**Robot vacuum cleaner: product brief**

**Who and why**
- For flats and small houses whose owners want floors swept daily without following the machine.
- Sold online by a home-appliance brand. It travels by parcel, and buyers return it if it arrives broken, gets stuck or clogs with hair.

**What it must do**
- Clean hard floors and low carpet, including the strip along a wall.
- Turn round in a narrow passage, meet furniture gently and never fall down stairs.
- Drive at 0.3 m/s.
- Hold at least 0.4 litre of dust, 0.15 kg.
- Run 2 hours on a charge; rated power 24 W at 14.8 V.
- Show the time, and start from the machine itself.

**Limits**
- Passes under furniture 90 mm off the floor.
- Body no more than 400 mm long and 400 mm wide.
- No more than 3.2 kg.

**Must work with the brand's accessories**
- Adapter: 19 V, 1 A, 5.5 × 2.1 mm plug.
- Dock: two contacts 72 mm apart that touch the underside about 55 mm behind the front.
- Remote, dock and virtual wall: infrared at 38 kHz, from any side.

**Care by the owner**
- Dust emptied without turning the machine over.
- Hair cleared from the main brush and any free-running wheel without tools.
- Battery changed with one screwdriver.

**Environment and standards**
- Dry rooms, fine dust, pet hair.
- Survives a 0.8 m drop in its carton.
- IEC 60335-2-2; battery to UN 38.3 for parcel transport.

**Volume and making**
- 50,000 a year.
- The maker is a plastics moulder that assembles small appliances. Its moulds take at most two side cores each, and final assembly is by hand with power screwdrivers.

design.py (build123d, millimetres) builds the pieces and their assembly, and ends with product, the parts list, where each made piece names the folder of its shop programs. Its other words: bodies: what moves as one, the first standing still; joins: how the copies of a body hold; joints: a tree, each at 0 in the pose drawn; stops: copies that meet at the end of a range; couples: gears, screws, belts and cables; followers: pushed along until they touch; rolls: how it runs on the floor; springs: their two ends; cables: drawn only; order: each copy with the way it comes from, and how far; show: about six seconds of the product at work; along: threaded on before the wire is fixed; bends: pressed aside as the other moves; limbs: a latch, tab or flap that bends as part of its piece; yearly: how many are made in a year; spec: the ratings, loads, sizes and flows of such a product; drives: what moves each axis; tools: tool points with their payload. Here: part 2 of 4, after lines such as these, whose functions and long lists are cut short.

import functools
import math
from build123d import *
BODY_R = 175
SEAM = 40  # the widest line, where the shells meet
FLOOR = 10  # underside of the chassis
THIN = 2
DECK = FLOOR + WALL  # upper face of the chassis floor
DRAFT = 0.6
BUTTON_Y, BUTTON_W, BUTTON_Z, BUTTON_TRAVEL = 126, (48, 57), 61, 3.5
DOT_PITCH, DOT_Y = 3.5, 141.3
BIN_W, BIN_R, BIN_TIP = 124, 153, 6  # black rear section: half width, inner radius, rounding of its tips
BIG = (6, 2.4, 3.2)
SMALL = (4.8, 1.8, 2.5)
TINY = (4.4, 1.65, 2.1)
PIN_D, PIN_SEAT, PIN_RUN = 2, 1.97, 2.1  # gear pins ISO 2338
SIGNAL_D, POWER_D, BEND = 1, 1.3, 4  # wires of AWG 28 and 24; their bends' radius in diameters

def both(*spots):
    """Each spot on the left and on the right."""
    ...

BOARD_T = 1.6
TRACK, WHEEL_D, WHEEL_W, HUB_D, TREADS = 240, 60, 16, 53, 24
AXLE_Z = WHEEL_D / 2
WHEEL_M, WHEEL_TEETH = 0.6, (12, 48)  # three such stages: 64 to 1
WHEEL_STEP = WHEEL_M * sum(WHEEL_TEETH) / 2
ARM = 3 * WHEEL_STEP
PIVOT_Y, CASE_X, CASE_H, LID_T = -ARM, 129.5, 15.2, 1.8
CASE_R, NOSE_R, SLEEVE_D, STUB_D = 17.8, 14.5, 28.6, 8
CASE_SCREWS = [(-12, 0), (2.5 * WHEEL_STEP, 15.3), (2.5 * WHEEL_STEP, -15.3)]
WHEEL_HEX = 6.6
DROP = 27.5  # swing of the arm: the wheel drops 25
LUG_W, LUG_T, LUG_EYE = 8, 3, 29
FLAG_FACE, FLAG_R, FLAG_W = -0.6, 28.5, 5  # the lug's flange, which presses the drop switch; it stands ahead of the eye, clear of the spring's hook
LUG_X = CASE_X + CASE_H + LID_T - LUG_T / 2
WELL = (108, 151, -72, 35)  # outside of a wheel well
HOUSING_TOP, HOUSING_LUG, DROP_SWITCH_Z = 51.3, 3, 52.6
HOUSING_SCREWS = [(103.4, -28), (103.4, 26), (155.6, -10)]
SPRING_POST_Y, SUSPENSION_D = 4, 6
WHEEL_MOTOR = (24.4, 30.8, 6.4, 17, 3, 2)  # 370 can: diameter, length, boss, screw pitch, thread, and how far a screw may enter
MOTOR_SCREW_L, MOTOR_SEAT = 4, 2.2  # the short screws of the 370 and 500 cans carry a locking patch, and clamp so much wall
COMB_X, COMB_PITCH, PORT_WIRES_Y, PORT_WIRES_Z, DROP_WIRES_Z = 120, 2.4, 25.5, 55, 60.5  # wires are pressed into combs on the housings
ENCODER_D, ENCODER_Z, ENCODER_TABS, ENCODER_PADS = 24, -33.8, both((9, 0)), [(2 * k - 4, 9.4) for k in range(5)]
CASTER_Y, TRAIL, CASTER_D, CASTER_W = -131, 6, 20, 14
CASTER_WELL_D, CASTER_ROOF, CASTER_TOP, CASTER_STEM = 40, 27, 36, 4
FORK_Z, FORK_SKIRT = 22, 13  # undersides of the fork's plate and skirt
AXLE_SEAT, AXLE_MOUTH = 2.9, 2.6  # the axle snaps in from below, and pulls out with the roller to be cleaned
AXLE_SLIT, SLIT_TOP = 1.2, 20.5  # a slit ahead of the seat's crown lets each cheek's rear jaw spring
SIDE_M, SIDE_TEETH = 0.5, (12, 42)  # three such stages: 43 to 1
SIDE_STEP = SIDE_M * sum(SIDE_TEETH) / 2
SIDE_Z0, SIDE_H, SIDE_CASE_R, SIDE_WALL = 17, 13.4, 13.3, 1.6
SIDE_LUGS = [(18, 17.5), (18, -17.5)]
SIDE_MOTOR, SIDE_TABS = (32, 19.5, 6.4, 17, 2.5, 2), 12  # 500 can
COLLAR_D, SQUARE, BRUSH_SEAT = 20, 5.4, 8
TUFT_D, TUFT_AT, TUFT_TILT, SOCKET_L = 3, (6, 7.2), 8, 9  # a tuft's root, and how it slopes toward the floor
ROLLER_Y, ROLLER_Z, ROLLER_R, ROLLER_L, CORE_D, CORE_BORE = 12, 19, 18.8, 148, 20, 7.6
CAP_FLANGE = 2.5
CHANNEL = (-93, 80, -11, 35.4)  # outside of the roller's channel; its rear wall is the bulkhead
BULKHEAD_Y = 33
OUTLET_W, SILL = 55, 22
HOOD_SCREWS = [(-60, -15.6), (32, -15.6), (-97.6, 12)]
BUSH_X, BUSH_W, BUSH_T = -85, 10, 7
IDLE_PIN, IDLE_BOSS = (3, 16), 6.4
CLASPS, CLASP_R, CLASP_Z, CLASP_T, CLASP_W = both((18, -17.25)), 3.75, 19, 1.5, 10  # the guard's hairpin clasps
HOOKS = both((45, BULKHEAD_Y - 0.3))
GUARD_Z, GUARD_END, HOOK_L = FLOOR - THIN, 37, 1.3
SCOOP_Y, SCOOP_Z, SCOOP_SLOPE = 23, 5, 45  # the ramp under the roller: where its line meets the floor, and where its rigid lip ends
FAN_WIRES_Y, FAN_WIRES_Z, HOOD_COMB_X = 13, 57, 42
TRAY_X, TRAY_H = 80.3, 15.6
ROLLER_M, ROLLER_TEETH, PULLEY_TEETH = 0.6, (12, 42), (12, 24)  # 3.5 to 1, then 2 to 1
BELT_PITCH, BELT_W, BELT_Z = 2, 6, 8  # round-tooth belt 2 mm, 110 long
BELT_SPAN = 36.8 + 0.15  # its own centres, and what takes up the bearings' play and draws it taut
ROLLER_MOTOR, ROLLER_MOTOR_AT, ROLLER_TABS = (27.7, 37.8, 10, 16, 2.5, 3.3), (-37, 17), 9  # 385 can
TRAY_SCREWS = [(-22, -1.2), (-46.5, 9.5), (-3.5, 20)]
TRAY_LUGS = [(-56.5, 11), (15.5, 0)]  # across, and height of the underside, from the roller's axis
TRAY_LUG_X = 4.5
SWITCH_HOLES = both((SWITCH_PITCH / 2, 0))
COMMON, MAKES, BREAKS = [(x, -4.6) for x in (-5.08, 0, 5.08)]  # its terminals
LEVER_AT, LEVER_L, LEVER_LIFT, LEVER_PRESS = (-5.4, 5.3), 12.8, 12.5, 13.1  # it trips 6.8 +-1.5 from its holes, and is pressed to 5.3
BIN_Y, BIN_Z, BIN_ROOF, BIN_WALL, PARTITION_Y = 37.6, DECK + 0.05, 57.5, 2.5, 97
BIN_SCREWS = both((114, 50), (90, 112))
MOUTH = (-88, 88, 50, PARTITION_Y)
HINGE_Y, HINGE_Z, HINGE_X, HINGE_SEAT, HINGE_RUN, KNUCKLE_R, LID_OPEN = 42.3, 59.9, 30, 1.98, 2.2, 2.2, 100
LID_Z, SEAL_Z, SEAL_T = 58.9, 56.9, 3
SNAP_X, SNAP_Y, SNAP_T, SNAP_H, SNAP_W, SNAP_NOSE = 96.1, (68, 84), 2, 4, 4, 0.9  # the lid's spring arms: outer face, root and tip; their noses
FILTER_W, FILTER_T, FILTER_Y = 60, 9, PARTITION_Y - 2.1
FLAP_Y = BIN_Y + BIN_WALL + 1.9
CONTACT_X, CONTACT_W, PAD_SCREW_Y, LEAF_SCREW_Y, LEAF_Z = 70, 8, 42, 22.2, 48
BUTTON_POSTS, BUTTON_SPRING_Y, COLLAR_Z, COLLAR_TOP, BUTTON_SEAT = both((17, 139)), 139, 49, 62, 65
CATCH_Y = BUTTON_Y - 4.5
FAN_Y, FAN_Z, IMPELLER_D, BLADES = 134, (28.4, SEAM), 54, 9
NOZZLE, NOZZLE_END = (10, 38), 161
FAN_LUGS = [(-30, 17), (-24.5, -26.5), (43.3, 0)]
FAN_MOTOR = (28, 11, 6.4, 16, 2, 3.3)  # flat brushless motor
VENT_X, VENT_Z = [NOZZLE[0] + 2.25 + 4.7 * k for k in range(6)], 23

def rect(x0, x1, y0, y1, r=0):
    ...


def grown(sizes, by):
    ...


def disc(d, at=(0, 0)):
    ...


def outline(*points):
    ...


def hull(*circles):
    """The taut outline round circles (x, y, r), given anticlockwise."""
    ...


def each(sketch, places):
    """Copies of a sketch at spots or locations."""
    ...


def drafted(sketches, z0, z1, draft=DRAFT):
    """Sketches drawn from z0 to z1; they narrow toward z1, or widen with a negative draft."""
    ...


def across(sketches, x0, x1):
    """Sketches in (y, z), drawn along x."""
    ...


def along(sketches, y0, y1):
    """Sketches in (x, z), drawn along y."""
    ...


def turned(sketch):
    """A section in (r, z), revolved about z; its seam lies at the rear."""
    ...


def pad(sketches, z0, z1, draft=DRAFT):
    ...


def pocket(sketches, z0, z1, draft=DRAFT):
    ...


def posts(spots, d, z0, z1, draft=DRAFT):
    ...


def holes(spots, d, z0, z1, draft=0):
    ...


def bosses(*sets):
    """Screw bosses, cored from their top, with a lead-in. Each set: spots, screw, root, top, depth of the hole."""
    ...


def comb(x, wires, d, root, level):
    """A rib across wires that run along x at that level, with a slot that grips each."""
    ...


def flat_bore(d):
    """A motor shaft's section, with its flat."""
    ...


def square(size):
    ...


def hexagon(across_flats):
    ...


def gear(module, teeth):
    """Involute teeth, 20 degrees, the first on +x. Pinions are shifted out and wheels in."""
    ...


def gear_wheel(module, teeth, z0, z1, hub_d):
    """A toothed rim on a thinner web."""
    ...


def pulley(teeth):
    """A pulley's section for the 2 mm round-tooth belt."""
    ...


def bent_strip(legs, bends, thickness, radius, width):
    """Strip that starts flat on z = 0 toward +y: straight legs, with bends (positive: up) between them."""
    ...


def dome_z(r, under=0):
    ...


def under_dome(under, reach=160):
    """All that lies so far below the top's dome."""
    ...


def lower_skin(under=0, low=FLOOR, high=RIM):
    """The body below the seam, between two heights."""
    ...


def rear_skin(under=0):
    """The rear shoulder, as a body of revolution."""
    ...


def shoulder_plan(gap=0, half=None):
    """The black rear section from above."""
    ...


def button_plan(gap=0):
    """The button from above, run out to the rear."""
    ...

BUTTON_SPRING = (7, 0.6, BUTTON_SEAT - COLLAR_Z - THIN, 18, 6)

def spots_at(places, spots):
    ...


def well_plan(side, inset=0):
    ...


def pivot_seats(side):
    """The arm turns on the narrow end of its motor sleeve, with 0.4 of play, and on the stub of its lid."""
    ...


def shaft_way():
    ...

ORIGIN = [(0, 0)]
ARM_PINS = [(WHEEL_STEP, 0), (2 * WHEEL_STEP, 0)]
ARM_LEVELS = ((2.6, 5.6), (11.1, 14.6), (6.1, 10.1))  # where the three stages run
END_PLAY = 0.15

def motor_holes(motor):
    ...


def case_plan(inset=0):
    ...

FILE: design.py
def make_wheel_gear_case():
    can, _, boss, _, thread, _ = WHEEL_MOTOR
    with BuildPart() as case:
        pad(case_plan(), CASE_H, 0)
        pocket(case_plan(LID_T), CASE_H, THIN)
        posts(ORIGIN, SLEEVE_D, 0, WELL[0] - CASE_X - 0.5)
        holes(ORIGIN, can + 0.2, 0, -30, -DRAFT)
        holes(ORIGIN, boss + 0.1, 0, THIN)
        posts(motor_holes(WHEEL_MOTOR), 6.4, THIN, MOTOR_SEAT, 0)
        holes(motor_holes(WHEEL_MOTOR), thread + 0.2, 0, MOTOR_SEAT)
        bosses((CASE_SCREWS, (4.4, *SMALL[1:]), 1, CASE_H, 12))
        posts(ARM_PINS, 4.6, -0.6, ARM_LEVELS[0][0] - END_PLAY, 0)
        holes(ARM_PINS, PIN_SEAT, 0.4, 3)
        posts([(ARM, 0)], 15.4, 0, 5.6)
        posts([(ARM, 0)], 15.4, 0, -2, 0)
        holes([(ARM, 0)], 11.9, -2, 5.6)  # sintered bush 8 x 12 x 8, pressed in, and shut in between gear and hub
        holes([(ARM, 0)], 11.9, 3.8, 5.6, -6)  # its lead-in
    return case.part


def make_left_arm_lid():
    top = CASE_H + LID_T
    with BuildPart() as lid:
        pad(case_plan(), CASE_H, top, 0)
        with BuildSketch(Plane.XY.offset(CASE_H)):  # the lip that laps into the case
            add(case_plan(LID_T + 0.15))
            add(case_plan(LID_T + 1.15), mode=Mode.SUBTRACT)
            add(each(disc(5.2), CASE_SCREWS), mode=Mode.SUBTRACT)
            add(hull((2 * WHEEL_STEP - 6, 0, 17), (2 * WHEEL_STEP + 9, 0, 17)), mode=Mode.SUBTRACT)
        extrude(amount=-1)
        pad(rect(-LUG_W / 2, LUG_W / 2, NOSE_R - 1, LUG_EYE + 3.4, 1), CASE_H, top, 0)
        pad(rect(-LUG_W / 2, LUG_W / 2, NOSE_R + 1.5, LUG_EYE + 3.4, 1), top - LUG_T, top, 0)
        pad(rect(FLAG_FACE - 2.4, FLAG_FACE, NOSE_R + 2.5, FLAG_R), top - LUG_T, top - LUG_T - FLAG_W)
        holes([(0.8, LUG_EYE)], 2.4, top - LUG_T, top)  # the spring's eye
        posts(ORIGIN, 11, top, WELL[1] - THIN - CASE_X - 0.2, 0)
        posts(ORIGIN, STUB_D, top, WELL[1] - CASE_X + 0.5, 0)
        holes(ORIGIN, 4.4, CASE_H, WELL[1] - CASE_X - 1.5, DRAFT)
        posts(ARM_PINS, 4.6, ARM_LEVELS[1][1] + END_PLAY, top + 0.8, 0)
        holes(ARM_PINS, PIN_D + 0.1, CASE_H - 1, top - 0.4)
        posts([(ARM, 0)], 8.6, CASE_H - 0.3, top + 1, 0)
        holes([(ARM, 0)], 5.25, CASE_H - 1.5, top + 1)
        holes(CASE_SCREWS, SMALL[2], CASE_H, top)
    return lid.part


def make_right_arm_lid():
    with BuildPart() as lid:
        add(make_left_arm_lid())
        mirror(about=Plane.XZ, mode=Mode.REPLACE)
    return lid.part


def pinion(module, teeth, width, shaft):
    with BuildPart() as wheel:
        pad(gear(module, teeth), 0, width, 0)
        pocket(flat_bore(shaft - 0.04), 0, width, 0)
    return wheel.part


def make_wheel_pinion():
    return pinion(WHEEL_M, WHEEL_TEETH[0], 3.6, 2)


def make_first_gear():
    first, second, _ = ARM_LEVELS
    with BuildPart() as cluster:
        gear_wheel(WHEEL_M, WHEEL_TEETH[1], *first, 9.2)
        posts(ORIGIN, 9.2, first[1], second[0] - 0.5)
        pad(gear(WHEEL_M, WHEEL_TEETH[0]), second[0] - 0.5, second[1], 0)
        holes(ORIGIN, PIN_RUN, 0, CASE_H)
    return cluster.part


def make_second_gear():
    first, second, third = ARM_LEVELS
    with BuildPart() as cluster:
        gear_wheel(WHEEL_M, WHEEL_TEETH[1], *second, 9.2)
        pad(gear(WHEEL_M, WHEEL_TEETH[0]), third[0], second[0], 0)
        posts(ORIGIN, 4.6, third[0], first[0], 3)
        holes(ORIGIN, PIN_RUN, 0, CASE_H)
    return cluster.part


HUB_Z = TRACK / 2 - CASE_X  # the wheel's middle
HUB_FACE, HEX_END = -2.5, -9.5


def make_output_gear():
    low, high = ARM_LEVELS[2]
    with BuildPart() as output:
        gear_wheel(WHEEL_M, WHEEL_TEETH[1], low, high, 10)
        posts(ORIGIN, 7.85, low, HUB_FACE)
        pad(hexagon(WHEEL_HEX), HUB_FACE, HEX_END)
        posts(ORIGIN, 5.15, high, CASE_H + LID_T + 0.6)
        holes(ORIGIN, BIG[1], HEX_END, high, DRAFT)
        holes(ORIGIN, 2.1, CASE_H + 3, high, DRAFT)
    return output.part


def make_wheel_hub():
    half, web = WHEEL_W / 2, HEX_END - HUB_Z
    with BuildPart() as hub:
        posts(ORIGIN, HUB_D, web, half)
        posts(ORIGIN, HUB_D, web, -half)
        holes(ORIGIN, HUB_D - 4.2, web, half, -DRAFT)
        holes(ORIGIN, HUB_D - 4.2, web - THIN, -half, -DRAFT)
        spokes = each(rect(5, HUB_D / 2 - 1.2, -0.6, 0.6), [Location((0, 0), a) for a in range(0, 360, 60)])
        pad(spokes, 5, web, -DRAFT)
        pad(spokes, -5, web - THIN, -DRAFT)
        posts(ORIGIN, 11.4, web, HUB_FACE - HUB_Z)
        pocket(hexagon(WHEEL_HEX + 0.1), HUB_FACE - HUB_Z, web)
        holes(ORIGIN, BIG[2], web - THIN, web)
    return hub.part


def make_tyre():
    half = WHEEL_W / 2
    with BuildPart() as tyre:
        for way in (1, -1):
            with BuildSketch(mode=Mode.PRIVATE) as tread:
                Circle(WHEEL_D / 2)
                with PolarLocations(WHEEL_D / 2, TREADS, 90 / TREADS * (1 + way)):
                    Rectangle(2.6, 2.6, mode=Mode.SUBTRACT)
            pad(tread.sketch, 0, way * half, 0.5)
            holes(ORIGIN, HUB_D, 0, way * half, DRAFT)
    return tyre.part


def make_encoder_board():
    with BuildPart() as board:
        pad(disc(ENCODER_D), 0, BOARD_T, 0)
        holes(ORIGIN, 7, 0, BOARD_T)
        holes(ENCODER_TABS, 2.2, 0, BOARD_T)
    return board.part


SLEEVE_Z = (-9, 7.7)  # the encoder's sleeve, from its board


def make_encoder_sleeve():
    """It is pushed over the motor's end, keeps dust from the magnet and grips the wires."""
    rim, top = SLEEVE_Z
    bore = WHEEL_MOTOR[0] - 0.5
    with BuildPart() as sleeve:
        posts(ORIGIN, bore + 2.6, rim, top)
        fillet(sleeve.edges().sort_by(Axis.Z)[-1], 1)
        holes(ORIGIN, bore, rim, top - 1.2, DRAFT)
        chamfer(sleeve.edges().group_by(Axis.Z)[0].sort_by(SortBy.RADIUS)[0], 0.3)
        holes(ENCODER_PADS, 1.05, 0, top)
    return sleeve.part


def lever_touch(press):
    """Where a microswitch's lever ends, in the switch's own frame, when it is pressed by that angle."""
    a = math.radians(LEVER_LIFT - press)
    return LEVER_AT[0] + LEVER_L * math.cos(a), LEVER_AT[1] + LEVER_L * math.sin(a) + 0.15


FLAG_Y = PIVOT_Y + FLAG_FACE * math.cos(math.radians(DROP)) + FLAG_R * math.sin(math.radians(DROP))  # with the wheel dropped
DROP_SWITCH = (LUG_X - FLAG_W - 6.8, FLAG_Y + lever_touch(LEVER_PRESS)[1])  # it trips in the last 3 of the drop; its lever ends beside the spring
DROP_WIRES = [DROP_SWITCH[1] - COMMON[1] + COMB_PITCH * k for k in range(2)]
PORT_WIRES = [PORT_WIRES_Y + COMB_PITCH * k for k in range(4)]
DROP_SCREWS = spots_at([Location(DROP_SWITCH)], SWITCH_HOLES)


def housing_shape(inset=0):
    """A wheel housing's outside, or the room that lies so far inside it."""
    low = drafted(well_plan(1, inset), AXLE_Z, HOUSING_TOP - inset)[0]
    arch = across(disc(WHEEL_D + 7 - 2 * inset, (0, AXLE_Z)), WELL[0] - 2, CASE_X + 4)[0]
    return low + (arch & drafted(rect(WELL[0] + inset, CASE_X + 2.2 - inset, -40, 40), AXLE_Z, 70)[0])


def make_left_wheel_housing():
    roof = (HOUSING_TOP - THIN, HOUSING_TOP)
    slot_end = [(PIVOT_Y + LUG_W / 2 / math.cos(math.radians(DROP)) + (z - AXLE_Z) * math.tan(math.radians(DROP)), z) for z in roof]
    slot = outline(*slot_end, *[(PIVOT_Y - LUG_W / 2 - 1, z) for z in roof[::-1]])
    with BuildPart() as housing:
        add(housing_shape())
        pad([hull((x, y, 3.6), (x + math.copysign(6, TRACK / 2 - x), y, 3.6)) for x, y in HOUSING_SCREWS], AXLE_Z, AXLE_Z + HOUSING_LUG, 0)
        comb(COMB_X, DROP_WIRES, SIGNAL_D, HOUSING_TOP - 1, DROP_WIRES_Z)
        comb(COMB_X, PORT_WIRES, SIGNAL_D, HOUSING_TOP - 1, PORT_WIRES_Z)
        add(housing_shape(THIN), mode=Mode.SUBTRACT)
        holes(HOUSING_SCREWS, BIG[2], AXLE_Z, AXLE_Z + HOUSING_LUG)
        add(pivot_seats(1), mode=Mode.SUBTRACT)
        add(across(slot, LUG_X - LUG_T / 2 - FLAG_W - 0.6, LUG_X + LUG_T / 2 + 0.6), mode=Mode.SUBTRACT)  # the lug lands flat on its sloping end, which stops the drop
        pad(rect(LUG_X - 1.5, LUG_X + 1.2, -12, -2), HOUSING_TOP - 1, AXLE_Z + CASE_R, 0)  # the arm carries the robot here
        pad(rect(LUG_X - 1.2, LUG_X + 1.2, SPRING_POST_Y, SPRING_POST_Y + 3), AXLE_Z + LUG_EYE + 3.2, HOUSING_TOP - 1, -DRAFT)
        pad(rect(LUG_X - 0.7, LUG_X + 0.7, SPRING_POST_Y + 1, SPRING_POST_Y + 9), AXLE_Z + LUG_EYE - 1, HOUSING_TOP - 1, -DRAFT)  # the spring's hook lies on this
        posts(DROP_SCREWS, TINY[0], DROP_SWITCH_Z - 4.3, DROP_SWITCH_Z, 0)
        holes(DROP_SCREWS, TINY[1], DROP_SWITCH_Z, DROP_SWITCH_Z - 4.3, DRAFT)
    return housing.part


def make_right_wheel_housing():
    with BuildPart() as housing:
        add(make_left_wheel_housing())
        mirror(about=Plane.YZ, mode=Mode.REPLACE)
    return housing.part


# ---- Caster

CHEEK_X = CASTER_W / 2 + 0.3


def axle_seat():
    """The axle's seat in a cheek, with the mouth that leads into it."""
    z, half = CASTER_D / 2, AXLE_MOUTH / 2
    with BuildSketch() as seat:
        add(disc(AXLE_SEAT, (TRAIL, z)))
        add(outline((TRAIL - half, z), (TRAIL - half, z - 1.4), (TRAIL - half - 0.8, z - 5), (TRAIL + half + 0.8, z - 5), (TRAIL + half, z - 1.4), (TRAIL + half, z)))
    return seat.sketch


def make_caster_fork():
    d = CASTER_WELL_D - 2.6
    with BuildPart() as fork:
        posts(ORIGIN, d, FORK_SKIRT, FORK_Z + THIN)
        fillet(fork.edges().sort_by(Axis.Z)[-1], 1.5)
        holes(ORIGIN, d - 3.4, FORK_SKIRT, FORK_Z, DRAFT)
        with BuildSketch(mode=Mode.PRIVATE) as cheek:
            add(outline((-11, FORK_Z + 1), (-10.8, FORK_SKIRT), (TRAIL - 4.5, 6.5), (TRAIL + 4.8, 6.5), (12.2, FORK_SKIRT), (12.4, FORK_Z + 1)))
            fillet(cheek.vertices().group_by(Axis.Y)[0], 1.5)
        for side in (1, -1):
            add(across(cheek.sketch, 0, side * 12)[0] & drafted(rect(side * CHEEK_X, side * (CHEEK_X + 2.2), -20, 20), 5, 30, -DRAFT)[0])
        posts(ORIGIN, 8.4, FORK_Z + 1, CASTER_ROOF)
        holes(ORIGIN, CASTER_STEM - 0.04, FORK_Z, CASTER_ROOF)
        slit_y = TRAIL - (AXLE_MOUTH - AXLE_SLIT) / 2  # its core draws through the mouth
        slit = hull((slit_y, CASTER_D / 2, AXLE_SLIT / 2), (slit_y, SLIT_TOP, AXLE_SLIT / 2 - 0.1))
        add(across(axle_seat() + slit, -12, 12), mode=Mode.SUBTRACT)
    return fork.part


def make_caster_roller():
    r, half = CASTER_D / 2, CASTER_W / 2
    with BuildPart() as roller:
        with BuildSketch(Plane.XZ):
            with BuildLine():
                ThreePointArc((r - 1.6, -half), (r, 0), (r - 1.6, half))
                Polyline((r - 1.6, half), (6.6, half), (6.4, 1), (3.6, 1), (3.4, half), (1.6, half), (1.6, 0))
                Polyline((r - 1.6, -half), (6.6, -half), (6.4, -1), (3.6, -1), (3.4, -half), (1.6, -half), (1.6, 0))
            make_face()
        revolve(axis=Axis.Z)
    return roller.part


STEM_HEAD, STEM_GROOVE, STEM_L = (7, 1.3), (3.2, CASTER_TOP + 0.2 - FORK_Z, 0.65), 16.5


def make_caster_stem():
    d, at, wide = STEM_GROOVE
    with BuildPart() as stem:
        posts(ORIGIN, CASTER_STEM, 0, STEM_L, 0)
        chamfer(stem.edges().sort_by(Axis.Z)[-1], 0.4)
        posts(ORIGIN, STEM_HEAD[0], 0, -STEM_HEAD[1], 0)
        pocket(disc(6).cut(disc(d)), at, at + wide, 0)  # for an E-clip DIN 6799
    return stem.part


# ---- Side brush drives. Their own frame: origin on the brush's axis, under the case.

SIDE_PINS = [(SIDE_STEP, 0), (2 * SIDE_STEP, 0)]
SIDE_MOTOR_AT = (3 * SIDE_STEP, 0)
SIDE_LOW, SIDE_RISE, SIDE_FACE = 2, 3.5, 2.8  # lowest gear, from stage to stage, width of a wheel
SIDE_PIN_Z = -2


def side_plan(inset=0):
    return hull((0, 0, SIDE_CASE_R - inset), (*SIDE_MOTOR_AT, SIDE_CASE_R - inset))


def side_lugs():
    return hull(*[(x, y, 3.8) for x, y in SIDE_LUGS])


def make_side_gear_case():
    with BuildPart() as case:
        pad(side_plan(), SIDE_H, 0)
        pad(side_lugs(), SIDE_H - THIN, SIDE_H, 0)
        pocket(side_plan(SIDE_WALL), SIDE_H, SIDE_WALL)
        holes(SIDE_LUGS, BIG[2], 0, SIDE_H)
        pad(disc(COLLAR_D - 0.1).cut(disc(COLLAR_D - 2.7)), 0, -1.5, 0)  # pilot in the chassis
        posts(ORIGIN, 11.2, 0, -4.5)
        holes(ORIGIN, 8.05, SIDE_WALL, -4.5)
        posts(SIDE_PINS[:1], 4.4, SIDE_PIN_Z - 1, SIDE_LOW - END_PLAY, 0)
        posts(SIDE_PINS[1:], 4.4, SIDE_LOW + SIDE_RISE - END_PLAY, 1, -DRAFT)
        posts(SIDE_PINS[1:], 4.4, SIDE_PIN_Z - 1, 0, 0)
        holes(SIDE_PINS, PIN_SEAT, SIDE_PIN_Z, SIDE_H)
    return case.part


def make_side_gear_lid():
    _, _, boss, _, thread, _ = SIDE_MOTOR
    top, screws = SIDE_H + LID_T, [(SIDE_MOTOR_AT[0], y) for _, y in motor_holes(SIDE_MOTOR)]
    with BuildPart() as lid:
        pad([side_plan(), side_lugs()], SIDE_H, top, 0)
        pad(side_plan(SIDE_WALL + 0.15).cut(side_plan(SIDE_WALL + 1.15), rect(0, 60, -20, 20)), SIDE_H, SIDE_H - 1, 0)  # the lip that laps into the case
        posts(SIDE_PINS[:1], 4.4, SIDE_LOW + SIDE_RISE + SIDE_FACE + END_PLAY, SIDE_H, -DRAFT)
        posts(SIDE_PINS[1:], 4.4, SIDE_LOW + 2 * SIDE_RISE + SIDE_FACE + END_PLAY, SIDE_H, 0)
        holes(SIDE_PINS, PIN_D + 0.1, 0, top - 1)
        posts(ORIGIN, 7.4, SIDE_H, SIDE_H - 2.5, 0)
        holes(ORIGIN, 4.35, 0, top)
        holes(SIDE_LUGS, BIG[2], SIDE_H, top)
        holes([SIDE_MOTOR_AT], boss + 0.1, SIDE_H, top)
        posts(screws, 5.4, SIDE_H, top - MOTOR_SEAT, 0)
        holes(screws, thread + 0.2, top - MOTOR_SEAT, top)
    return lid.part


def make_side_pinion():
    return pinion(SIDE_M, SIDE_TEETH[0], 3.8, 2)


def make_side_cluster_gear():
    with BuildPart() as cluster:
        gear_wheel(SIDE_M, SIDE_TEETH[1], SIDE_RISE, SIDE_RISE + SIDE_FACE, 7.8)
        pad(gear(SIDE_M, SIDE_TEETH[0]), 0, SIDE_RISE, 0)
        holes(ORIGIN, PIN_RUN, 0, SIDE_H)
    return cluster.part


BRUSH_TOP = -4.8  # the hub's shoulder, under the case's boss


def make_side_output_gear():
    with BuildPart() as output:
        gear_wheel(SIDE_M, SIDE_TEETH[1], SIDE_LOW, SIDE_LOW + SIDE_FACE, 9.6)
        posts(ORIGIN, 9.6, SIDE_LOW, SIDE_WALL + 0.1, 0)
        posts(ORIGIN, 7.85, BRUSH_TOP, SIDE_LOW, 0)  # the journal; its play leaves the nylon room to swell
        pad(square(SQUARE), BRUSH_TOP, BRUSH_SEAT - SIDE_Z0, 0.5)
        posts(ORIGIN, 4.15, SIDE_H + LID_T - 0.2, SIDE_LOW + SIDE_FACE, -0.5)
        holes(ORIGIN, SMALL[1], BRUSH_SEAT - SIDE_Z0, SIDE_LOW + SIDE_FACE)
    return output.part


TUFTS = [Rot(0, 0, turn) * Pos(TUFT_AT[0], 0, TUFT_AT[1]) * Rot(0, 90 + TUFT_TILT, 0) for turn in (0, 180)]  # z runs along each tuft
HUB_WAIST = 6.6


def hub_arms():
    (r, z), drop = TUFT_AT, SOCKET_L * math.tan(math.radians(TUFT_TILT))
    side = outline((0, z - 2.6), (r, z - 2.6), (r + SOCKET_L, z - drop - 2.6), (r + SOCKET_L, z - drop + 2.6), (r, z + 2.6), (0, z + 2.6))
    plan = rect(1, r + SOCKET_L, -2.9, 2.9)
    arm = (drafted(plan, HUB_WAIST, 11, 2)[0] + drafted(plan, HUB_WAIST, 2, 2)[0]) & along(side, -4, 4)[0]
    return [arm, arm.rotate(Axis.Z, 180)]


def make_side_brush_hub():
    top, seat, r = SIDE_Z0 + BRUSH_TOP, BRUSH_SEAT, TUFT_D / 2 + 0.025
    with BuildPart() as hub:
        posts(ORIGIN, COLLAR_D - 1.2, HUB_WAIST, top + 2)  # its skirt runs in the chassis collar
        posts(ORIGIN, COLLAR_D - 1.2, HUB_WAIST, 4, 15)
        holes(ORIGIN, COLLAR_D - 4.2, top + 2, seat, DRAFT)
        posts(ORIGIN, 9.6, seat, top)
        add(hub_arms())
        pocket(square(SQUARE + 0.12), top, seat, 0.5)
        holes(ORIGIN, 9, 3.5, seat - THIN, 5)
        holes(ORIGIN, SMALL[2], 4, seat)
        groove = drafted(hull((0, 0, r), (5, 0, r + 0.1)), 0, SOCKET_L + 1, 0)[0]  # open below; its sloping roof presses the tuft to the floor
        add([place * groove for place in TUFTS], mode=Mode.SUBTRACT)
    return hub.part


# ---- Main roller. The tray's own frame: origin on the roller's axis, x to the rear, z outward.

ROLLER_STEP = ROLLER_M * sum(ROLLER_TEETH) / 2

MOTOR_FAR = math.hypot(*ROLLER_MOTOR_AT)
CLUSTER_WAY = math.degrees(math.atan2(ROLLER_MOTOR_AT[1], ROLLER_MOTOR_AT[0]) - math.acos((BELT_SPAN**2 + MOTOR_FAR**2 - ROLLER_STEP**2) / (2 * BELT_SPAN * MOTOR_FAR)))
CLUSTER_AT = (BELT_SPAN * math.cos(math.radians(CLUSTER_WAY)), BELT_SPAN * math.sin(math.radians(CLUSTER_WAY)))
MESH_WAY = math.degrees(math.atan2(CLUSTER_AT[1] - ROLLER_MOTOR_AT[1], CLUSTER_AT[0] - ROLLER_MOTOR_AT[0]))
MOTOR_IN_TRAY = Location(ROLLER_MOTOR_AT, MESH_WAY)
CLUSTER_Z, CLUSTER_PIN_Z = 3, 0.8
BEARING_Z, SQUARE_END = 1.2, ROLLER_L / 2 - 2.5 - TRAY_X


def tray_plan(inset=0):
    return hull((0, 0, 11 - inset), (*CLUSTER_AT, 15.6 - inset), (*ROLLER_MOTOR_AT, 15.6 - inset))


def tray_lug_holes(reach):
    return [along(disc(SMALL[2], (x, TRAY_LUG_X)), reach, y + THIN)[0] for x, y in TRAY_LUGS]


def make_roller_tray():
    _, _, boss, _, thread, _ = ROLLER_MOTOR
    with BuildPart() as tray:
        pad(tray_plan(), 0, TRAY_H, 0.8)
        pad([rect(x - 3.4, x + 6, y, y + THIN) if x < 0 else rect(x - 6, x + 3.4, y, y + THIN) for x, y in TRAY_LUGS], 0, 2 * TRAY_LUG_X, 0.5)
        pocket(tray_plan(LID_T), THIN, TRAY_H, -1)
        bosses((TRAY_SCREWS, SMALL, 1, TRAY_H, 13))
        posts(ORIGIN, 19.6, 1, BEARING_Z + 5)
        holes(ORIGIN, 15.9, BEARING_Z, 8)  # ball bearing 688, shut in by the pulley and the cover
        holes(ORIGIN, 15.9, BEARING_Z + 2.7, 8, -4)  # its lead-in
        holes(ORIGIN, 12.5, 0, BEARING_Z, -3)
        posts([CLUSTER_AT], 5.4, 1, CLUSTER_Z - 0.2, 0)
        holes([CLUSTER_AT], PIN_SEAT, CLUSTER_PIN_Z, CLUSTER_Z)
        holes([ROLLER_MOTOR_AT], boss + 0.1, 0, THIN)
        holes(spots_at([MOTOR_IN_TRAY], motor_holes(ROLLER_MOTOR)), thread + 0.2, 0, THIN)
        add(tray_lug_holes(-1), mode=Mode.SUBTRACT)
    return tray.part


def make_tray_cover():
    top = TRAY_H + LID_T
    with BuildPart() as cover:
        pad(tray_plan(), TRAY_H, top, 0)
        pad(tray_plan(LID_T - 0.15).cut(tray_plan(LID_T + 1), *each(disc(5.8), TRAY_SCREWS)), TRAY_H, TRAY_H - 1, 0)  # the lip that pilots it in the tray
        holes(TRAY_SCREWS, SMALL[2], TRAY_H, top)
        posts([CLUSTER_AT], 9, TRAY_H, BELT_Z + BELT_W + 0.8, 0)
        posts([CLUSTER_AT], 4.6, top, top + 0.8, 0)
        holes([CLUSTER_AT], PIN_D + 0.1, BELT_Z, top - 0.4)
        posts(ORIGIN, 7.4, TRAY_H, BELT_Z + BELT_W + 0.8, 0)
        holes(ORIGIN, 4.1, BELT_Z, top)
    return cover.part


def make_roller_pinion():
    return pinion(ROLLER_M, ROLLER_TEETH[0], 4.4, 2.3)


def make_roller_cluster_gear():
    with BuildPart() as cluster:
        gear_wheel(ROLLER_M, ROLLER_TEETH[1], CLUSTER_Z, 6.6, 9.6)
        posts(ORIGIN, 9.6, 6.6, BELT_Z - 0.3, 0)
        pad(pulley(PULLEY_TEETH[0]), BELT_Z - 0.3, BELT_Z + BELT_W + 0.5, 0)
        holes(ORIGIN, PIN_RUN, 0, TRAY_H)
    return cluster.part


def make_roller_pulley():
    top, shoulder = BELT_Z + BELT_W + 0.5, BEARING_Z + 5
    with BuildPart() as wheel:
        pad(pulley(PULLEY_TEETH[1]), BELT_Z - 0.3, top, 0)
        posts(ORIGIN, 17, BELT_Z - 1.3, BELT_Z - 0.3, 0)  # flange
        pocket(disc(10.4).cut(disc(5.6)), top, BELT_Z + 0.6, 1)
        posts(ORIGIN, 4, top, TRAY_H + LID_T - 0.2, 0)
        posts(ORIGIN, 10, shoulder, BELT_Z - 1, 0)
        posts(ORIGIN, 8.08, shoulder, shoulder - 2.8, 0)
        posts(ORIGIN, 7.95, shoulder, ROLLER_L / 2 + CAP_FLANGE + 0.2 - TRAY_X)
        pad(square(SQUARE), ROLLER_L / 2 + CAP_FLANGE + 0.2 - TRAY_X, SQUARE_END)
        holes(ORIGIN, 2.4, SQUARE_END, BELT_Z + 1, DRAFT)
    return wheel.part


def make_belt():  # its teeth aren't drawn
    radii = [teeth * BELT_PITCH / math.tau for teeth in PULLEY_TEETH]
    with BuildPart() as belt:
        with BuildSketch():
            add(hull((0, 0, radii[1] + 0.4), (BELT_SPAN, 0, radii[0] + 0.4)))
            add(hull((0, 0, radii[1] - 0.25), (BELT_SPAN, 0, radii[0] - 0.25)), mode=Mode.SUBTRACT)
        extrude(amount=BELT_W)
    return belt.part


def strip_root(gap=0):
    """The T-shaped root of a blade or a bristle strip, on +x."""
    inner, neck = CORE_BORE / 2 + 2, CORE_D / 2 - 2
    return [(CORE_D / 2 + 0.5, 1 + gap), (neck + gap, 1 + gap), (neck + gap, 2 + gap), (inner - gap, 2 + gap), (inner - gap, -2 - gap), (neck + gap, -2 - gap), (neck + gap, -1 - gap), (CORE_D / 2 + 0.5, -1 - gap)]


def core_section():
    with BuildSketch() as section:
        Circle(CORE_D / 2)
        Rectangle(CORE_BORE, CORE_BORE, mode=Mode.SUBTRACT)
        with PolarLocations(0, 4):
            add(outline(*strip_root(0.1)), mode=Mode.SUBTRACT)
    return section.sketch


def blade_section():
    return outline(*strip_root(), (ROLLER_R - 0.1, -1.6), (ROLLER_R, -0.7))


def make_roller_core():
    with BuildPart() as core:
        extrude(core_section(), ROLLER_L / 2, both=True)
    return core.part


def make_roller_blade():
    with BuildPart() as blade:
        extrude(blade_section(), ROLLER_L / 2, both=True)
    return blade.part


def make_bristle_strip():
    count, lean = 25, 38
    with BuildPart() as strip:
        extrude(outline(*strip_root()), ROLLER_L / 2, both=True)
        tufts = []
        for k in range(count):  # the tufts lean in a V that leads dirt to the middle
            share = 2 * k / (count - 1) - 1
            way = Vector(1, 0, 0).rotate(Axis.Z, lean * (2 * abs(share) - 1))
            foot = Vector(CORE_D / 2 + 0.2, 0, share * (ROLLER_L / 2 - 3))
            length = math.sqrt(ROLLER_Z**2 - (foot.X * abs(way.Y) + 1.6) ** 2) - foot.X * way.X  # drawn to the floor; free they are 1 longer
            tufts.append(Solid.make_cone(0.6, 1.6, length, Plane(foot, z_dir=way)))
        add(tufts)
    return strip.part


def roller_cap():
    """A flange, and the square plug that is glued into the core."""
    posts(ORIGIN, CORE_D + 4, 0, CAP_FLANGE, 0)
    pad(square(CORE_BORE - 0.05), 0, -10, 0.5)


def make_drive_cap():
    with BuildPart() as cap:
        roller_cap()
        pocket(square(SQUARE + 0.15), CAP_FLANGE, -2.8, 0.5)
        pocket(square(3.6), -10, -4.4, 0.5)
    return cap.part


def make_idle_cap():
    (d, length), reach = IDLE_PIN, -BUSH_X - ROLLER_L / 2 - 0.2
    with BuildPart() as cap:
        roller_cap()
        posts(ORIGIN, IDLE_BOSS, CAP_FLANGE, reach - BUSH_T + 0.1, 0)
        holes(ORIGIN, d - 0.04, reach - length, reach)  # the pin is pressed in to its floor
        pocket(square(3.6), -10, reach - length - 1.6, 0.5)
    return cap.part


def make_idle_bush():
    with BuildPart() as bush:
        pad(square(BUSH_W), 0, BUSH_T)
        holes(ORIGIN, IDLE_PIN[0] + 0.15, 0, BUSH_T, -DRAFT)
    return bush.part


def felt(bore):
    with BuildPart() as washer:
        pad(disc(15).cut(disc(bore)), 0, 1, 0)
    return washer.part


def make_drive_felt():
    return felt(8)


def make_idle_felt():
    return felt(IDLE_BOSS - 0.2)


HOOD_R = BULKHEAD_Y - ROLLER_Y  # inside


def hood_shape(out, rear):
    """The roller hood's room, grown by out."""
    r = HOOD_R + out
    with BuildSketch() as section:
        with BuildLine():
            ThreePointArc((ROLLER_Y - r, ROLLER_Z), (ROLLER_Y - r * 0.6, ROLLER_Z + r * 0.8), (ROLLER_Y, ROLLER_Z + r))
            Polyline((ROLLER_Y, ROLLER_Z + r), (50, ROLLER_Z + r), (50, ROLLER_Z), (ROLLER_Y - r, ROLLER_Z))
        make_face()
    plan = rect(CHANNEL[0] + THIN - out, CHANNEL[1] - THIN + out, -40, rear)
    return across(section.sketch, -100, 100)[0] & drafted(plan, ROLLER_Z, 50)[0]


def hood_outlet():
    """Under its roof the hood ends at the bulkhead."""
    return drafted(rect(-130, 130, BULKHEAD_Y - 0.45, 70), ROLLER_Z, ROLLER_Z + HOOD_R)[0]


def make_roller_hood():
    roof = ROLLER_Z + HOOD_R
    with BuildPart() as hood:
        add(hood_shape(THIN, CHANNEL[3] - 0.05))
        pad([hull((x, y, 3.2), (x, y + 6, 3.2)) if y < 0 else hull((x, y, 3.2), (x + 6, y, 3.2)) for x, y in HOOD_SCREWS], ROLLER_Z, ROLLER_Z + THIN, 0)
        add([hood_shape(0, 45), hood_outlet()], mode=Mode.SUBTRACT)
        pad(rect(-OUTLET_W - 7, OUTLET_W + 7, CHANNEL[3] - 2.1, CHANNEL[3] - 0.3), roof + THIN, roof + 7)  # the bin's seal bears here
        add(drafted(rect(BUSH_X, BUSH_X + 1.6, -15, BULKHEAD_Y - 1), ROLLER_Z, 45, -DRAFT)[0] & hood_shape(1, 45))
        pocket(rect(BUSH_X - 1, BUSH_X + 3, ROLLER_Y - BUSH_W / 2 - 0.2, ROLLER_Y + BUSH_W / 2 + 0.2), ROLLER_Z, ROLLER_Z + BUSH_W / 2)  # the idle bush's saddle
        add(shaft_way(), mode=Mode.SUBTRACT)
        holes(HOOD_SCREWS, SMALL[2], ROLLER_Z, ROLLER_Z + THIN)
        bosses((both((CONTACT_X, LEAF_SCREW_Y)), SMALL, roof + 1, LEAF_Z, 7))
        cheek = LEAF_STRIP[4] / 2 + 0.2
        pad(each(rect(-0.6, 0.6, 2.6, 5), both(*[(CONTACT_X + side * (cheek + 0.6), LEAF_SCREW_Y) for side in (1, -1)])), LEAF_Z + 1.2, roof + 1, -DRAFT)  # keep the leaves straight
        pad([rect(x - 0.6, x + 0.6, ROLLER_Y + 1, CHANNEL[3] - 1) for x in range(-50, 51, 20)], roof + THIN, roof + 4.5, 0)
        for side in (1, -1):
            comb(side * HOOD_COMB_X, [FAN_WIRES_Y], POWER_D, roof + 1, FAN_WIRES_Z)
    return hood.part


BARB = 1.1


def clasp_room(x):
    """The width of a clasp or hook, with its draft."""
    return drafted(rect(x - CLASP_W / 2 + 0.2, x + CLASP_W / 2 - 0.2, -30, 40), GUARD_Z, 30)[0]


def clasp_section(y):
    """A hairpin. Its free leg catches on the chassis floor, and ends in a tab that a finger draws back."""
    r, inner, catch = CLASP_R, CLASP_R - CLASP_T, DECK + 0.1
    with BuildSketch() as section:
        with BuildLine():
            for radius in (r, inner):
                ThreePointArc((y + radius, CLASP_Z), (y, CLASP_Z + radius), (y - radius, CLASP_Z))
            Polyline((y + r, CLASP_Z), (y + r + 0.1, FLOOR), (y + 7, FLOOR), (y + 7, GUARD_Z), (y + inner + 0.12, GUARD_Z), (y + inner, CLASP_Z))
            Polyline(
                (y - r, CLASP_Z), (y - r - 0.03, catch + 3), (y - r - BARB, catch + 0.5), (y - r - BARB, catch), (y - r, catch),
                (y - r + 0.06, GUARD_Z), (y - inner - 0.12, GUARD_Z), (y - inner, CLASP_Z),
            )
        make_face()
    return section.sketch


SCOOP_W = ROLLER_L / 2 + 3


def scoop_y(z):
    """Where the ramp's face lies at that height."""
    return SCOOP_Y + z / math.tan(math.radians(SCOOP_SLOPE))


def make_brush_guard():
    with BuildPart() as guard:
        with BuildSketch(Plane.XY.offset(GUARD_Z)):
            add(rect(CHANNEL[0] - 1, CHANNEL[1] - 0.5, CHANNEL[2] - 1, GUARD_END, 3))
            add(rect(-SCOOP_W, SCOOP_W, ROLLER_Y - 17.5, scoop_y(FLOOR)), mode=Mode.SUBTRACT)
        extrude(amount=THIN)
        tip = scoop_y(SCOOP_Z + 0.6)
        ramp = outline((tip, SCOOP_Z), (tip + 1.8, SCOOP_Z), (scoop_y(GUARD_Z) + 2.4, GUARD_Z), (scoop_y(GUARD_Z) + 2.4, FLOOR), (scoop_y(FLOOR), FLOOR), (tip, SCOOP_Z + 0.6))
        add(across(ramp, -SCOOP_W, SCOOP_W))  # it carries the scraper, and leads up to the bulkhead
        pad(rect(-OUTLET_W, OUTLET_W, CHANNEL[2] + THIN + 0.15, CHANNEL[2] + THIN + 1.55), FLOOR, DECK, 2)  # bears on the channel, so that the hooks can't slide off
        add([across(clasp_section(y), x - 6, x + 6)[0] & clasp_room(x) for x, y in CLASPS])
        for x, y in HOOKS:  # they lie on the sill, and slip off it as the guard's front swings down
            face, top = y - 0.15, SILL + 0.05
            hook = outline((face - 1.5, FLOOR), (face, FLOOR), (y, top), (y + HOOK_L, top), (y + HOOK_L, top + 0.45), (y - 0.3, top + 2.95), (y - 1.3, top + 2.95))
            add(across(hook, x - 6, x + 6)[0] & clasp_room(x))
            pad(rect(x - CLASP_W / 2 - 1.2, x + CLASP_W / 2 + 1.2, face - 1.5, face + 1), GUARD_Z, FLOOR, 0)
            pocket(rect(x - CLASP_W / 2, x + CLASP_W / 2, face, face + HOOK_L + 0.5), FLOOR, SCOOP_Z, -1)
        pad([rect(BUSH_X - 1, BUSH_X + BUSH_T, y - 0.7, y + 0.7) for y in (ROLLER_Y - 3, ROLLER_Y + 3)], FLOOR, ROLLER_Z - BUSH_W / 2 - 0.05)  # carry the idle bush
        pad(rect(BUSH_X - 2.1, BUSH_X - 0.1, ROLLER_Y - 6, ROLLER_Y + 6), FLOOR, ROLLER_Z + 3)  # keeps the roller on its square
    return guard.part


SCRAPER = (ROLLER_L, 11, 1)


def make_scraper():
    with BuildPart() as scraper:
        with BuildSketch():
            RectangleRounded(*SCRAPER[:2], 1)
        extrude(amount=SCRAPER[2])
    return scraper.part


# ---- Dust bin. Its rear wall and button show

BIN_FLOOR = BIN_Z + BIN_WALL
FAN_SCREWS = [(x, FAN_Y + y) for x, y in FAN_LUGS]
FLAP_RIBS = [rect(side * (OUTLET_W + 2.6), side * (OUTLET_W + 4.2), BIN_Y + 1, FLAP_Y + 3) for side in (1, -1)]


def bin_plan(inset=0):
    return rect(-BIN_W + inset, BIN_W - inset, BIN_Y + inset, 200, 4 - inset)


def inlet_notch():
    return drafted(rect(-OUTLET_W, OUTLET_W, BIN_Y - 3, BIN_Y + BIN_WALL + 1), SILL + 1, SEAM + 2, -DRAFT)


def vents():
    return drafted([rect(x - 1.5, x + 1.5, NOZZLE_END + 2.5, 180) for x in VENT_X], VENT_Z, SEAM + 2, -DRAFT)


def flap_seats():
    return across(disc(2.8, (FLAP_Y, SEAM)), -OUTLET_W - 5, OUTLET_W + 5)


def tub_shape(inset=0):
    high = SEAM + bool(inset)
    return lower_skin(inset, BIN_Z + inset, high) & drafted(bin_plan(inset), high, FLOOR)[0]


def rim_band(outer, inner):
    """A band round the bin's seam, between two depths in its wall."""
    outside, inside = (bin_plan(inset).face() & disc(2 * (BODY_R - inset)).face() for inset in (outer, inner))
    return outside.cut(inside)


def filter_guides(play):
    """They hold the filter against its seal."""
    face = FILTER_Y - FILTER_T - play
    return [outline(*[(side * (FILTER_W + x), y) for x, y in ((-3, face), (0.5, face), (0.5, PARTITION_Y + 1), (1.8, PARTITION_Y + 1), (1.8, face - 1.3), (-3, face - 1.3))]) for side in (1, -1)]


def make_bin_tub():
    root = BIN_FLOOR - 0.5
    with BuildPart() as tub:
        add(tub_shape())
        add(tub_shape(BIN_WALL), mode=Mode.SUBTRACT)
        ribs = [rect(-BIN_W, BIN_W, PARTITION_Y, PARTITION_Y + 1.6), *FLAP_RIBS, *filter_guides(0.35)]
        inside = drafted(ribs, SEAM, root, -DRAFT)
        inside += drafted([rect(x, x + way * 1.4, NOZZLE_END + 0.2, 180) for x, way in zip(NOZZLE, (-1, 1))], FAN_Z[1], root, -DRAFT)  # exhaust duct
        inside += drafted(rect(NOZZLE[0] - 1, NOZZLE[1] + 1, NOZZLE_END + 0.15, NOZZLE_END + 1.6), FAN_Z[0] + 1.6, root, -DRAFT)
        add([s for rib in inside for s in (rib & tub_shape(1)).solids()])
        pocket(rect(-OUTLET_W, OUTLET_W, PARTITION_Y - 1, PARTITION_Y + 3), BIN_FLOOR + 3, SEAM + 1, -DRAFT)
        pad(rim_band(1.3, BIN_WALL - 0.1), SEAM, SEAM + 1.2, 0)  # the tongue that laps into the cover
        add(inlet_notch() + vents() + flap_seats(), mode=Mode.SUBTRACT)
        bosses((BIN_SCREWS, BIG, root, SEAM, 25))
        bosses((FAN_SCREWS, SMALL, root, FAN_Z[1] - THIN, 19))
    return tub.part


def cover_shape(inset=0):
    """The bin's cover: a low box under the top shell, and the shoulder behind it."""
    whole = rear_skin(inset) & drafted(bin_plan(inset), SEAM - bool(inset), 80)[0]
    with BuildSketch() as low:
        add(rect(-150, 150, 20, 190))
        add(shoulder_plan(-inset), mode=Mode.SUBTRACT)
        add(rect(BIN_W - inset - 0.6, 140, 108, 195), mode=Mode.SUBTRACT)
        add(rect(-BIN_W + inset + 0.6, -140, 108, 195), mode=Mode.SUBTRACT)
    return whole.cut(*drafted(low.sketch, BIN_ROOF - inset, 72, -DRAFT))


def hinge_bores(d, reach):
    return [across(disc(d, (HINGE_Y, HINGE_Z)), side * (HINGE_X - 8), side * reach)[0] for side in (1, -1)]


def catch_windows(reach):
    """The lid's noses snap into these."""
    window = rect(SNAP_Y[1] - SNAP_W - 0.4, SNAP_Y[1] + 0.4, BIN_ROOF, HINGE_Z + 0.6)
    return [across(window, side * SNAP_X, side * reach)[0] for side in (1, -1)]


WIRE_HOLES, WIRE_CLIPS = both((100, 105)), (56, 74)


def make_bin_cover():
    under = BIN_ROOF - 1
    with BuildPart() as cover:
        add(cover_shape())
        add(cover_shape(BIN_WALL), mode=Mode.SUBTRACT)
        ribs = drafted([rect(-BIN_W, BIN_W, PARTITION_Y, PARTITION_Y + 1.6), *FLAP_RIBS], SEAM, under, -DRAFT)
        add([rib & cover_shape(1) for rib in ribs])
        pocket(rect(-OUTLET_W, OUTLET_W, PARTITION_Y - 1, PARTITION_Y + 3), SEAM, BIN_ROOF - 5)
        pocket(rect(*MOUTH, 3), BIN_ROOF - BIN_WALL, BIN_ROOF, 0)
        pocket(rect(*grown(MOUTH, 4.3), 5.3), SEAL_Z, BIN_ROOF, 0)
        pad(filter_guides(0.27), SEAM, under, -DRAFT)
        pocket(rim_band(1.1, BIN_WALL + 0.1), SEAM, SEAM + 1.4, 0)
        add(flap_seats(), mode=Mode.SUBTRACT)
        posts(BIN_SCREWS, 9.4, SEAM, under, -DRAFT)
        holes(BIN_SCREWS, 6.2, SEAM + THIN, BIN_ROOF, -DRAFT)
        holes(BIN_SCREWS, BIG[2], SEAM, BIN_ROOF)
        posts(BUTTON_POSTS, 8.8, COLLAR_Z, under, -DRAFT)
        posts(BUTTON_POSTS, 8.8, BIN_ROOF, COLLAR_TOP)
        holes(BUTTON_POSTS, 5.55, COLLAR_Z, COLLAR_TOP, -DRAFT)
        posts([(0, BUTTON_SPRING_Y)], 11, COLLAR_Z, under, -DRAFT)
        holes([(0, BUTTON_SPRING_Y)], BUTTON_SPRING[0] + 0.6, COLLAR_Z + THIN, BIN_ROOF, -DRAFT)
        posts(both((CONTACT_X, PAD_SCREW_Y)), SMALL[0] + 0.8, BIN_ROOF - 8.5, under, -DRAFT)
        holes(both((CONTACT_X, PAD_SCREW_Y)), SMALL[1], BIN_ROOF - 7, BIN_ROOF)
        holes(WIRE_HOLES, 1.3, BIN_ROOF - BIN_WALL, BIN_ROOF)
        pad(each(rect(-0.6, 0.6, -2, 2), [(x + side * 1.15, y) for x, _ in WIRE_HOLES for side in (1, -1) for y in WIRE_CLIPS]), BIN_ROOF, BIN_ROOF + 1.8, 0)
        with BuildSketch(mode=Mode.PRIVATE) as ear:
            add(outline((HINGE_Y - 2.6, under), (HINGE_Y + 2.6, under), (HINGE_Y + 2.5, HINGE_Z + 2.4), (HINGE_Y - 2.5, HINGE_Z + 2.4)))
            fillet(ear.vertices().group_by(Axis.Y)[-1], 2.2)
        ears = [side * (HINGE_X + way * 5.3) for side in (1, -1) for way in (1, -1)]
        add([across(ear.sketch, x - 2, x + 2)[0] & drafted(rect(x - 1, x + 1, 30, 50), under, 70)[0] for x in ears])
        pad([rect(side * (SNAP_X + 0.2), side * (SNAP_X + 2.2), SNAP_Y[1] - SNAP_W - 2.2, SNAP_Y[1] + 2.2) for side in (1, -1)], under, HINGE_Z + 2.2)
        add(hinge_bores(HINGE_SEAT, HINGE_X + 8) + catch_windows(SNAP_X + 3), mode=Mode.SUBTRACT)
    return cover.part


def make_bin_lid():
    x0, x1, y0, y1 = grown(MOUTH, 4.5)
    tail = math.radians(LID_OPEN) - math.asin((HINGE_Z - BIN_ROOF) / 3.2)
    with BuildPart() as lid:
        pad(rect(x0, x1, y0, y1 + 2.5, 5), LID_Z, LID_Z + THIN, 0)
        pad(rect(-60, 60, y1 + 0.7, y1 + 2.1), LID_Z, BIN_ROOF, 0)  # it shuts on this rib
        pad(rect(-12, 12, y1, y1 + 7, 2), LID_Z, LID_Z + THIN, 0)  # finger tab
        with BuildSketch(mode=Mode.PRIVATE) as knuckle:
            add(disc(2 * KNUCKLE_R, (HINGE_Y, HINGE_Z)))
            add(outline((HINGE_Y, LID_Z), (y0 + 18, LID_Z), (y0 + 18, LID_Z + THIN), (y0 + 5, HINGE_Z + 2), (HINGE_Y, HINGE_Z + 2)))
            add(outline((HINGE_Y - KNUCKLE_R + 0.05, HINGE_Z), (HINGE_Y - 3.2 * math.cos(tail), HINGE_Z + 3.2 * math.sin(tail)), (HINGE_Y + 0.6, HINGE_Z + 2), (HINGE_Y, HINGE_Z)))  # stops it when open
        add([s for side in (1, -1) for s in across(knuckle.sketch, side * HINGE_X - 4, side * HINGE_X + 4)])
        add(hinge_bores(HINGE_RUN, HINGE_X + 8), mode=Mode.SUBTRACT)
        (root, tip), low = SNAP_Y, HINGE_Z - SNAP_H / 2
        for side in (1, -1):  # the spring arms: their noses lead in at 30 degrees and hold at 50, so that a pull on the tab opens them
            pad([rect(side * (SNAP_X - SNAP_T), side * SNAP_X, root - 6, tip)], low, low + SNAP_H, 0)
            pad(rect(side * (x1 - 1), side * SNAP_X, root - 6, root), LID_Z, LID_Z + THIN, 0)
            add(along(outline((side * SNAP_X, HINGE_Z - 1.6), (side * (SNAP_X + SNAP_NOSE), HINGE_Z), (side * SNAP_X, HINGE_Z + 0.75)), tip - SNAP_W, tip))
    return lid.part


def make_lid_seal():
    with BuildPart() as seal:
        pad(rect(*grown(MOUTH, 4), 5).cut(rect(*MOUTH, 3)), 0, SEAL_T, 0)
    return seal.part


INLET = (-OUTLET_W, OUTLET_W, SILL + 1, SEAM)


def make_inlet_seal():
    with BuildPart() as seal:
        pad(rect(*grown(INLET, 6), 4).cut(rect(*INLET, 1)), 0, 4, 0)
    return seal.part


FLAP_H = SEAM - SILL + 1


def make_inlet_flap():
    with BuildPart() as flap:
        pad(rect(-OUTLET_W - 2, OUTLET_W + 2, -FLAP_H, 0), 0, 1.5, 0)
        add(across(disc(2.4, (0, 0)), -OUTLET_W - 5.5, OUTLET_W + 5.5))
    return flap.part


FILTER_H = LID_Z - BIN_FLOOR - 0.1
FILTER_ROOM = (-FILTER_W + 1.8, FILTER_W - 1.8, 1.8, FILTER_H - 1.8)


def make_filter_frame():
    with BuildPart() as frame:
        pad(rect(-FILTER_W, FILTER_W, 0, FILTER_H, 1), 0, FILTER_T)
        pocket(rect(*FILTER_ROOM), 0, FILTER_T - 1.4)
        pocket([rect(x - 12.8, x + 12.8, y - 8.6, y + 8.6, 1) for x in (-42, -14, 14, 42) for y in (FILTER_H / 2 - 9.8, FILTER_H / 2 + 9.8)], 0, FILTER_T, 0)
        pad(rect(-12, 12, FILTER_H - 2.2, FILTER_H - 0.6), FILTER_T, FILTER_T + 6)  # a finger lifts it here
    return frame.part


def make_filter_seal():
    land = (-FILTER_W + 0.2, FILTER_W - 0.2, 0.2, FILTER_H)
    with BuildPart() as seal:
        pad(rect(*land, 1).cut(rect(*grown(land, -3.2), 1)), 0, SEAL_T, 0)
    return seal.part


def make_filter_mesh():
    with BuildPart() as mesh:
        pad(rect(*grown(FILTER_ROOM, -0.2)), 0, 0.3, 0)
    return mesh.part


def make_filter_pack():
    x0, x1, y0, y1 = grown(FILTER_ROOM, -0.1)
    pleats, deep = 56, FILTER_T - 2.9
    zigzag = [(x0 + (x1 - x0) * k / pleats, deep * (k % 2)) for k in range(pleats + 1)]
    with BuildPart() as pack:
        add(along(outline(*zigzag, *[(x, z + 1.2) for x, z in zigzag[::-1]]), y0, y1))
    return pack.part


def scroll(out=0):
    """The fan's volute and its nozzle, round the impeller's axis."""
    r, (left, right), end = IMPELLER_D / 2 + 1.8 + out, (NOZZLE[0] - out, NOZZLE[1] + out), NOZZLE_END - FAN_Y
    with BuildSketch() as plan:
        with BuildLine():
            ThreePointArc((0, r), (-r * 0.6, r * 0.8), (-r, 0))
            ThreePointArc((-r, 0), ((right - r) / 2, -(right + r) / 2), (right, 0))
            Line((right, 0), (right, end))
            Line((right, end), (math.sqrt(r**2 - end**2), end))
            RadiusArc((math.sqrt(r**2 - end**2), end), (0, r), -r)
        make_face()
    return plan.sketch


def fan_lugs():
    return [hull((x, y, 3.2), (x * 0.85, y * 0.85, 3.2)) for x, y in FAN_LUGS]


def fan_room():
    low, high = FAN_Z
    end = NOZZLE_END - FAN_Y
    return drafted([scroll(), rect(NOZZLE[0], NOZZLE[1] - 0.2, end - 4, end + 6)], high, low + 1.6)


def make_fan_casing():
    low, high = FAN_Z
    _, _, boss, _, thread, _ = FAN_MOTOR
    with BuildPart() as casing:
        pad(scroll(1.6), high, low)
        pad(fan_lugs(), high - THIN, high, 0)
        add(fan_room(), mode=Mode.SUBTRACT)
        pocket(rect(NOZZLE[0] - 2.2, NOZZLE[1] + 3, NOZZLE_END - FAN_Y, 40), high, low, -DRAFT)
        holes(FAN_LUGS, SMALL[2], low, high)
        holes(ORIGIN, boss + 0.1, low, low + 2)
        holes(motor_holes(FAN_MOTOR), thread + 0.2, low, low + 2)
    return casing.part


def make_fan_lid():
    with BuildPart() as lid:
        with BuildSketch():
            add([scroll(1.6), *fan_lugs()])
            add(rect(NOZZLE[0] - 1.6, NOZZLE[1] + 1.6, 20, 50).face() & disc(2 * (BODY_R - BIN_WALL - 0.25), (0, -FAN_Y)).face())
            add(each(disc(SMALL[2]), FAN_LUGS), mode=Mode.SUBTRACT)
        extrude(amount=1.6)
        holes(ORIGIN, 26, 0, 1.6, -30)  # the inlet eye
    return lid.part


def make_impeller():
    r = IMPELLER_D / 2
    with BuildPart() as impeller:
        posts(ORIGIN, IMPELLER_D, 0, 1.3, 0)
        with BuildSketch(mode=Mode.PRIVATE) as blade:
            with BuildLine():
                for side in (0, 1.3):
                    ThreePointArc((11.5, side), (19, side - 2.5), (r - 3 + side / 2, side - 10.5))
                Line((11.5, 0), (11.5, 1.3))
                Line((r - 3, -10.5), (r - 2.35, -9.2))
            make_face()
        pad(each(blade.sketch, [Location((0, 0), 360 / BLADES * k) for k in range(BLADES)]), 1.3, 7.2)
        posts(ORIGIN, 7, 1.3, 6, 12)
        pocket(flat_bore(1.96), 0, 6, 0)
    return impeller.part


DISH = 1.6  # depth of the button's finger dish
BUTTON_DOTS = [(DOT_PITCH * (k - (count - 1) / 2), DOT_Y + row * (DOT_PITCH - 0.2)) for row, count in ((-1, 7), (0, 6), (1, 5)) for k in range(count)]


def button_outline(inset=0):
    with BuildSketch() as plan:
        add(button_plan(-inset))
        Circle(BIN_R - 0.4 - inset, mode=Mode.INTERSECT)
    return plan.sketch


def make_release_button():
    with BuildPart() as button:
        pad(button_outline(), BUTTON_Z, 75)
        add(under_dome(0), mode=Mode.INTERSECT)
        add(drafted(button_outline(3.4), 69.5, 66, 35)[0] + drafted(button_outline(3.4), 69.5, 72, -35)[0] - under_dome(DISH), mode=Mode.SUBTRACT)
        fillet(button.faces().filter_by(lambda face: face.inner_wires())[0].edges(), 0.8)  # the rim round its dish
        add([Solid.make_cone(1, 0.45, 0.9, Plane((x, y, dome_z(math.hypot(x, y), DISH + 0.3)))) for x, y in BUTTON_DOTS])
        # its hollow, guide posts, spring seat and latch tongue
        add(drafted(button_outline(1.6), BUTTON_Z, 75)[0] & under_dome(DISH + 1.8), mode=Mode.SUBTRACT)
        posts(BUTTON_POSTS, 5.3, COLLAR_Z, 67, -DRAFT)
        holes(BUTTON_POSTS, BIG[1], COLLAR_Z, 65.5, DRAFT)
        posts([(0, BUTTON_SPRING_Y)], BUTTON_SPRING[0] + 0.4, BUTTON_SEAT, 67, 0)
        posts([(0, BUTTON_SPRING_Y)], BUTTON_SPRING[0] - 1.8, BUTTON_SEAT, BUTTON_SEAT - 2.5, 5)
        holes([(0, BUTTON_SPRING_Y)], 2.6, BUTTON_Z, 66, 1)
        catch = CATCH_Y - 0.15
        tongue = outline((BUTTON_Y + 1.5, BUTTON_Z), (BUTTON_Y + 1.5, BUTTON_Z + 2.2), (catch, BUTTON_Z + 2.2), (catch - 0.05, 65.4), (catch - 1, 65.4), (catch - 6.5, BUTTON_Z + 1.2), (catch - 6.5, BUTTON_Z))
        add(across(tongue, -10, 10)[0] & drafted(rect(-8, 8, 100, 140), BUTTON_Z, 70)[0])
    return button.part


PAD_STRIP = ((7.2, 7), (-90,), 0.4, 0.4, CONTACT_W)
PAD_START = BIN_Y + 0.3 + PAD_STRIP[0][0]
PAD_HOLE = PAD_START - PAD_SCREW_Y
LEAF_STRIP = ((6.5, 6, 12, 2.5), (-35, 100, 50), 0.25, 0.8, CONTACT_W - 2)  # it dips, then rises steeply, so that its nose wipes up the pad
LEAF_HOLE = 3.5


def make_contact_pad():
    with BuildPart() as contact:
        add(bent_strip(*PAD_STRIP))
        holes([(0, PAD_HOLE)], SMALL[2], 0, 1)
    return contact.part


def make_contact_leaf():
    with BuildPart() as leaf:
        add(bent_strip(*LEAF_STRIP))
        holes([(0, LEAF_HOLE)], SMALL[2], 0, 1)
    return leaf.part


# ---- Bought parts

def make_screw(d, length, head, high, tip):
    with BuildPart() as screw:
        add(turned(outline((0, -length), (tip[0] / 2, -length), (d / 2, tip[1] - length), (d / 2, 0), (head / 2, 0), (head / 2, high * 0.55), (head * 0.32, high), (0, high))))
        pocket([rect(-head * 0.26, head * 0.26, -d * 0.09, d * 0.09), rect(-d * 0.09, d * 0.09, -head * 0.26, head * 0.26)], high, high * 0.4, 0)
    return screw.part


@functools.cache
def tapping(d, length):
    return make_screw(d, length, *{2.9: (5.5, 2.4), 2.2: (4.2, 1.8), 2: (3.8, 1.65)}[d], (d / 5, d * 0.8))


@functools.cache
def pan_screw(d, length):
    return make_screw(d, length, *{3: (5.6, 2.4), 2.5: (5, 2.1), 2: (4, 1.6)}[d], (d * 0.76, d * 0.12))


@functools.cache
def dowel(d, length):
    with BuildPart() as pin:
        posts(ORIGIN, d, 0, length, 0)
        chamfer(pin.edges().filter_by(GeomType.CIRCLE), d / 10)
    return pin.part


@functools.cache
def ring(bore, outside, length):
    with BuildPart() as part:
        pad(disc(outside).cut(disc(bore)), 0, length, 0)
    return part.part


def make_e_clip():
    with BuildPart() as clip:
        pad(disc(7).cut(disc(3.2), outline((0, -1.35), (4, -1.9), (4, 1.9), (0, 1.35))), 0, 0.6, 0)
    return clip.part
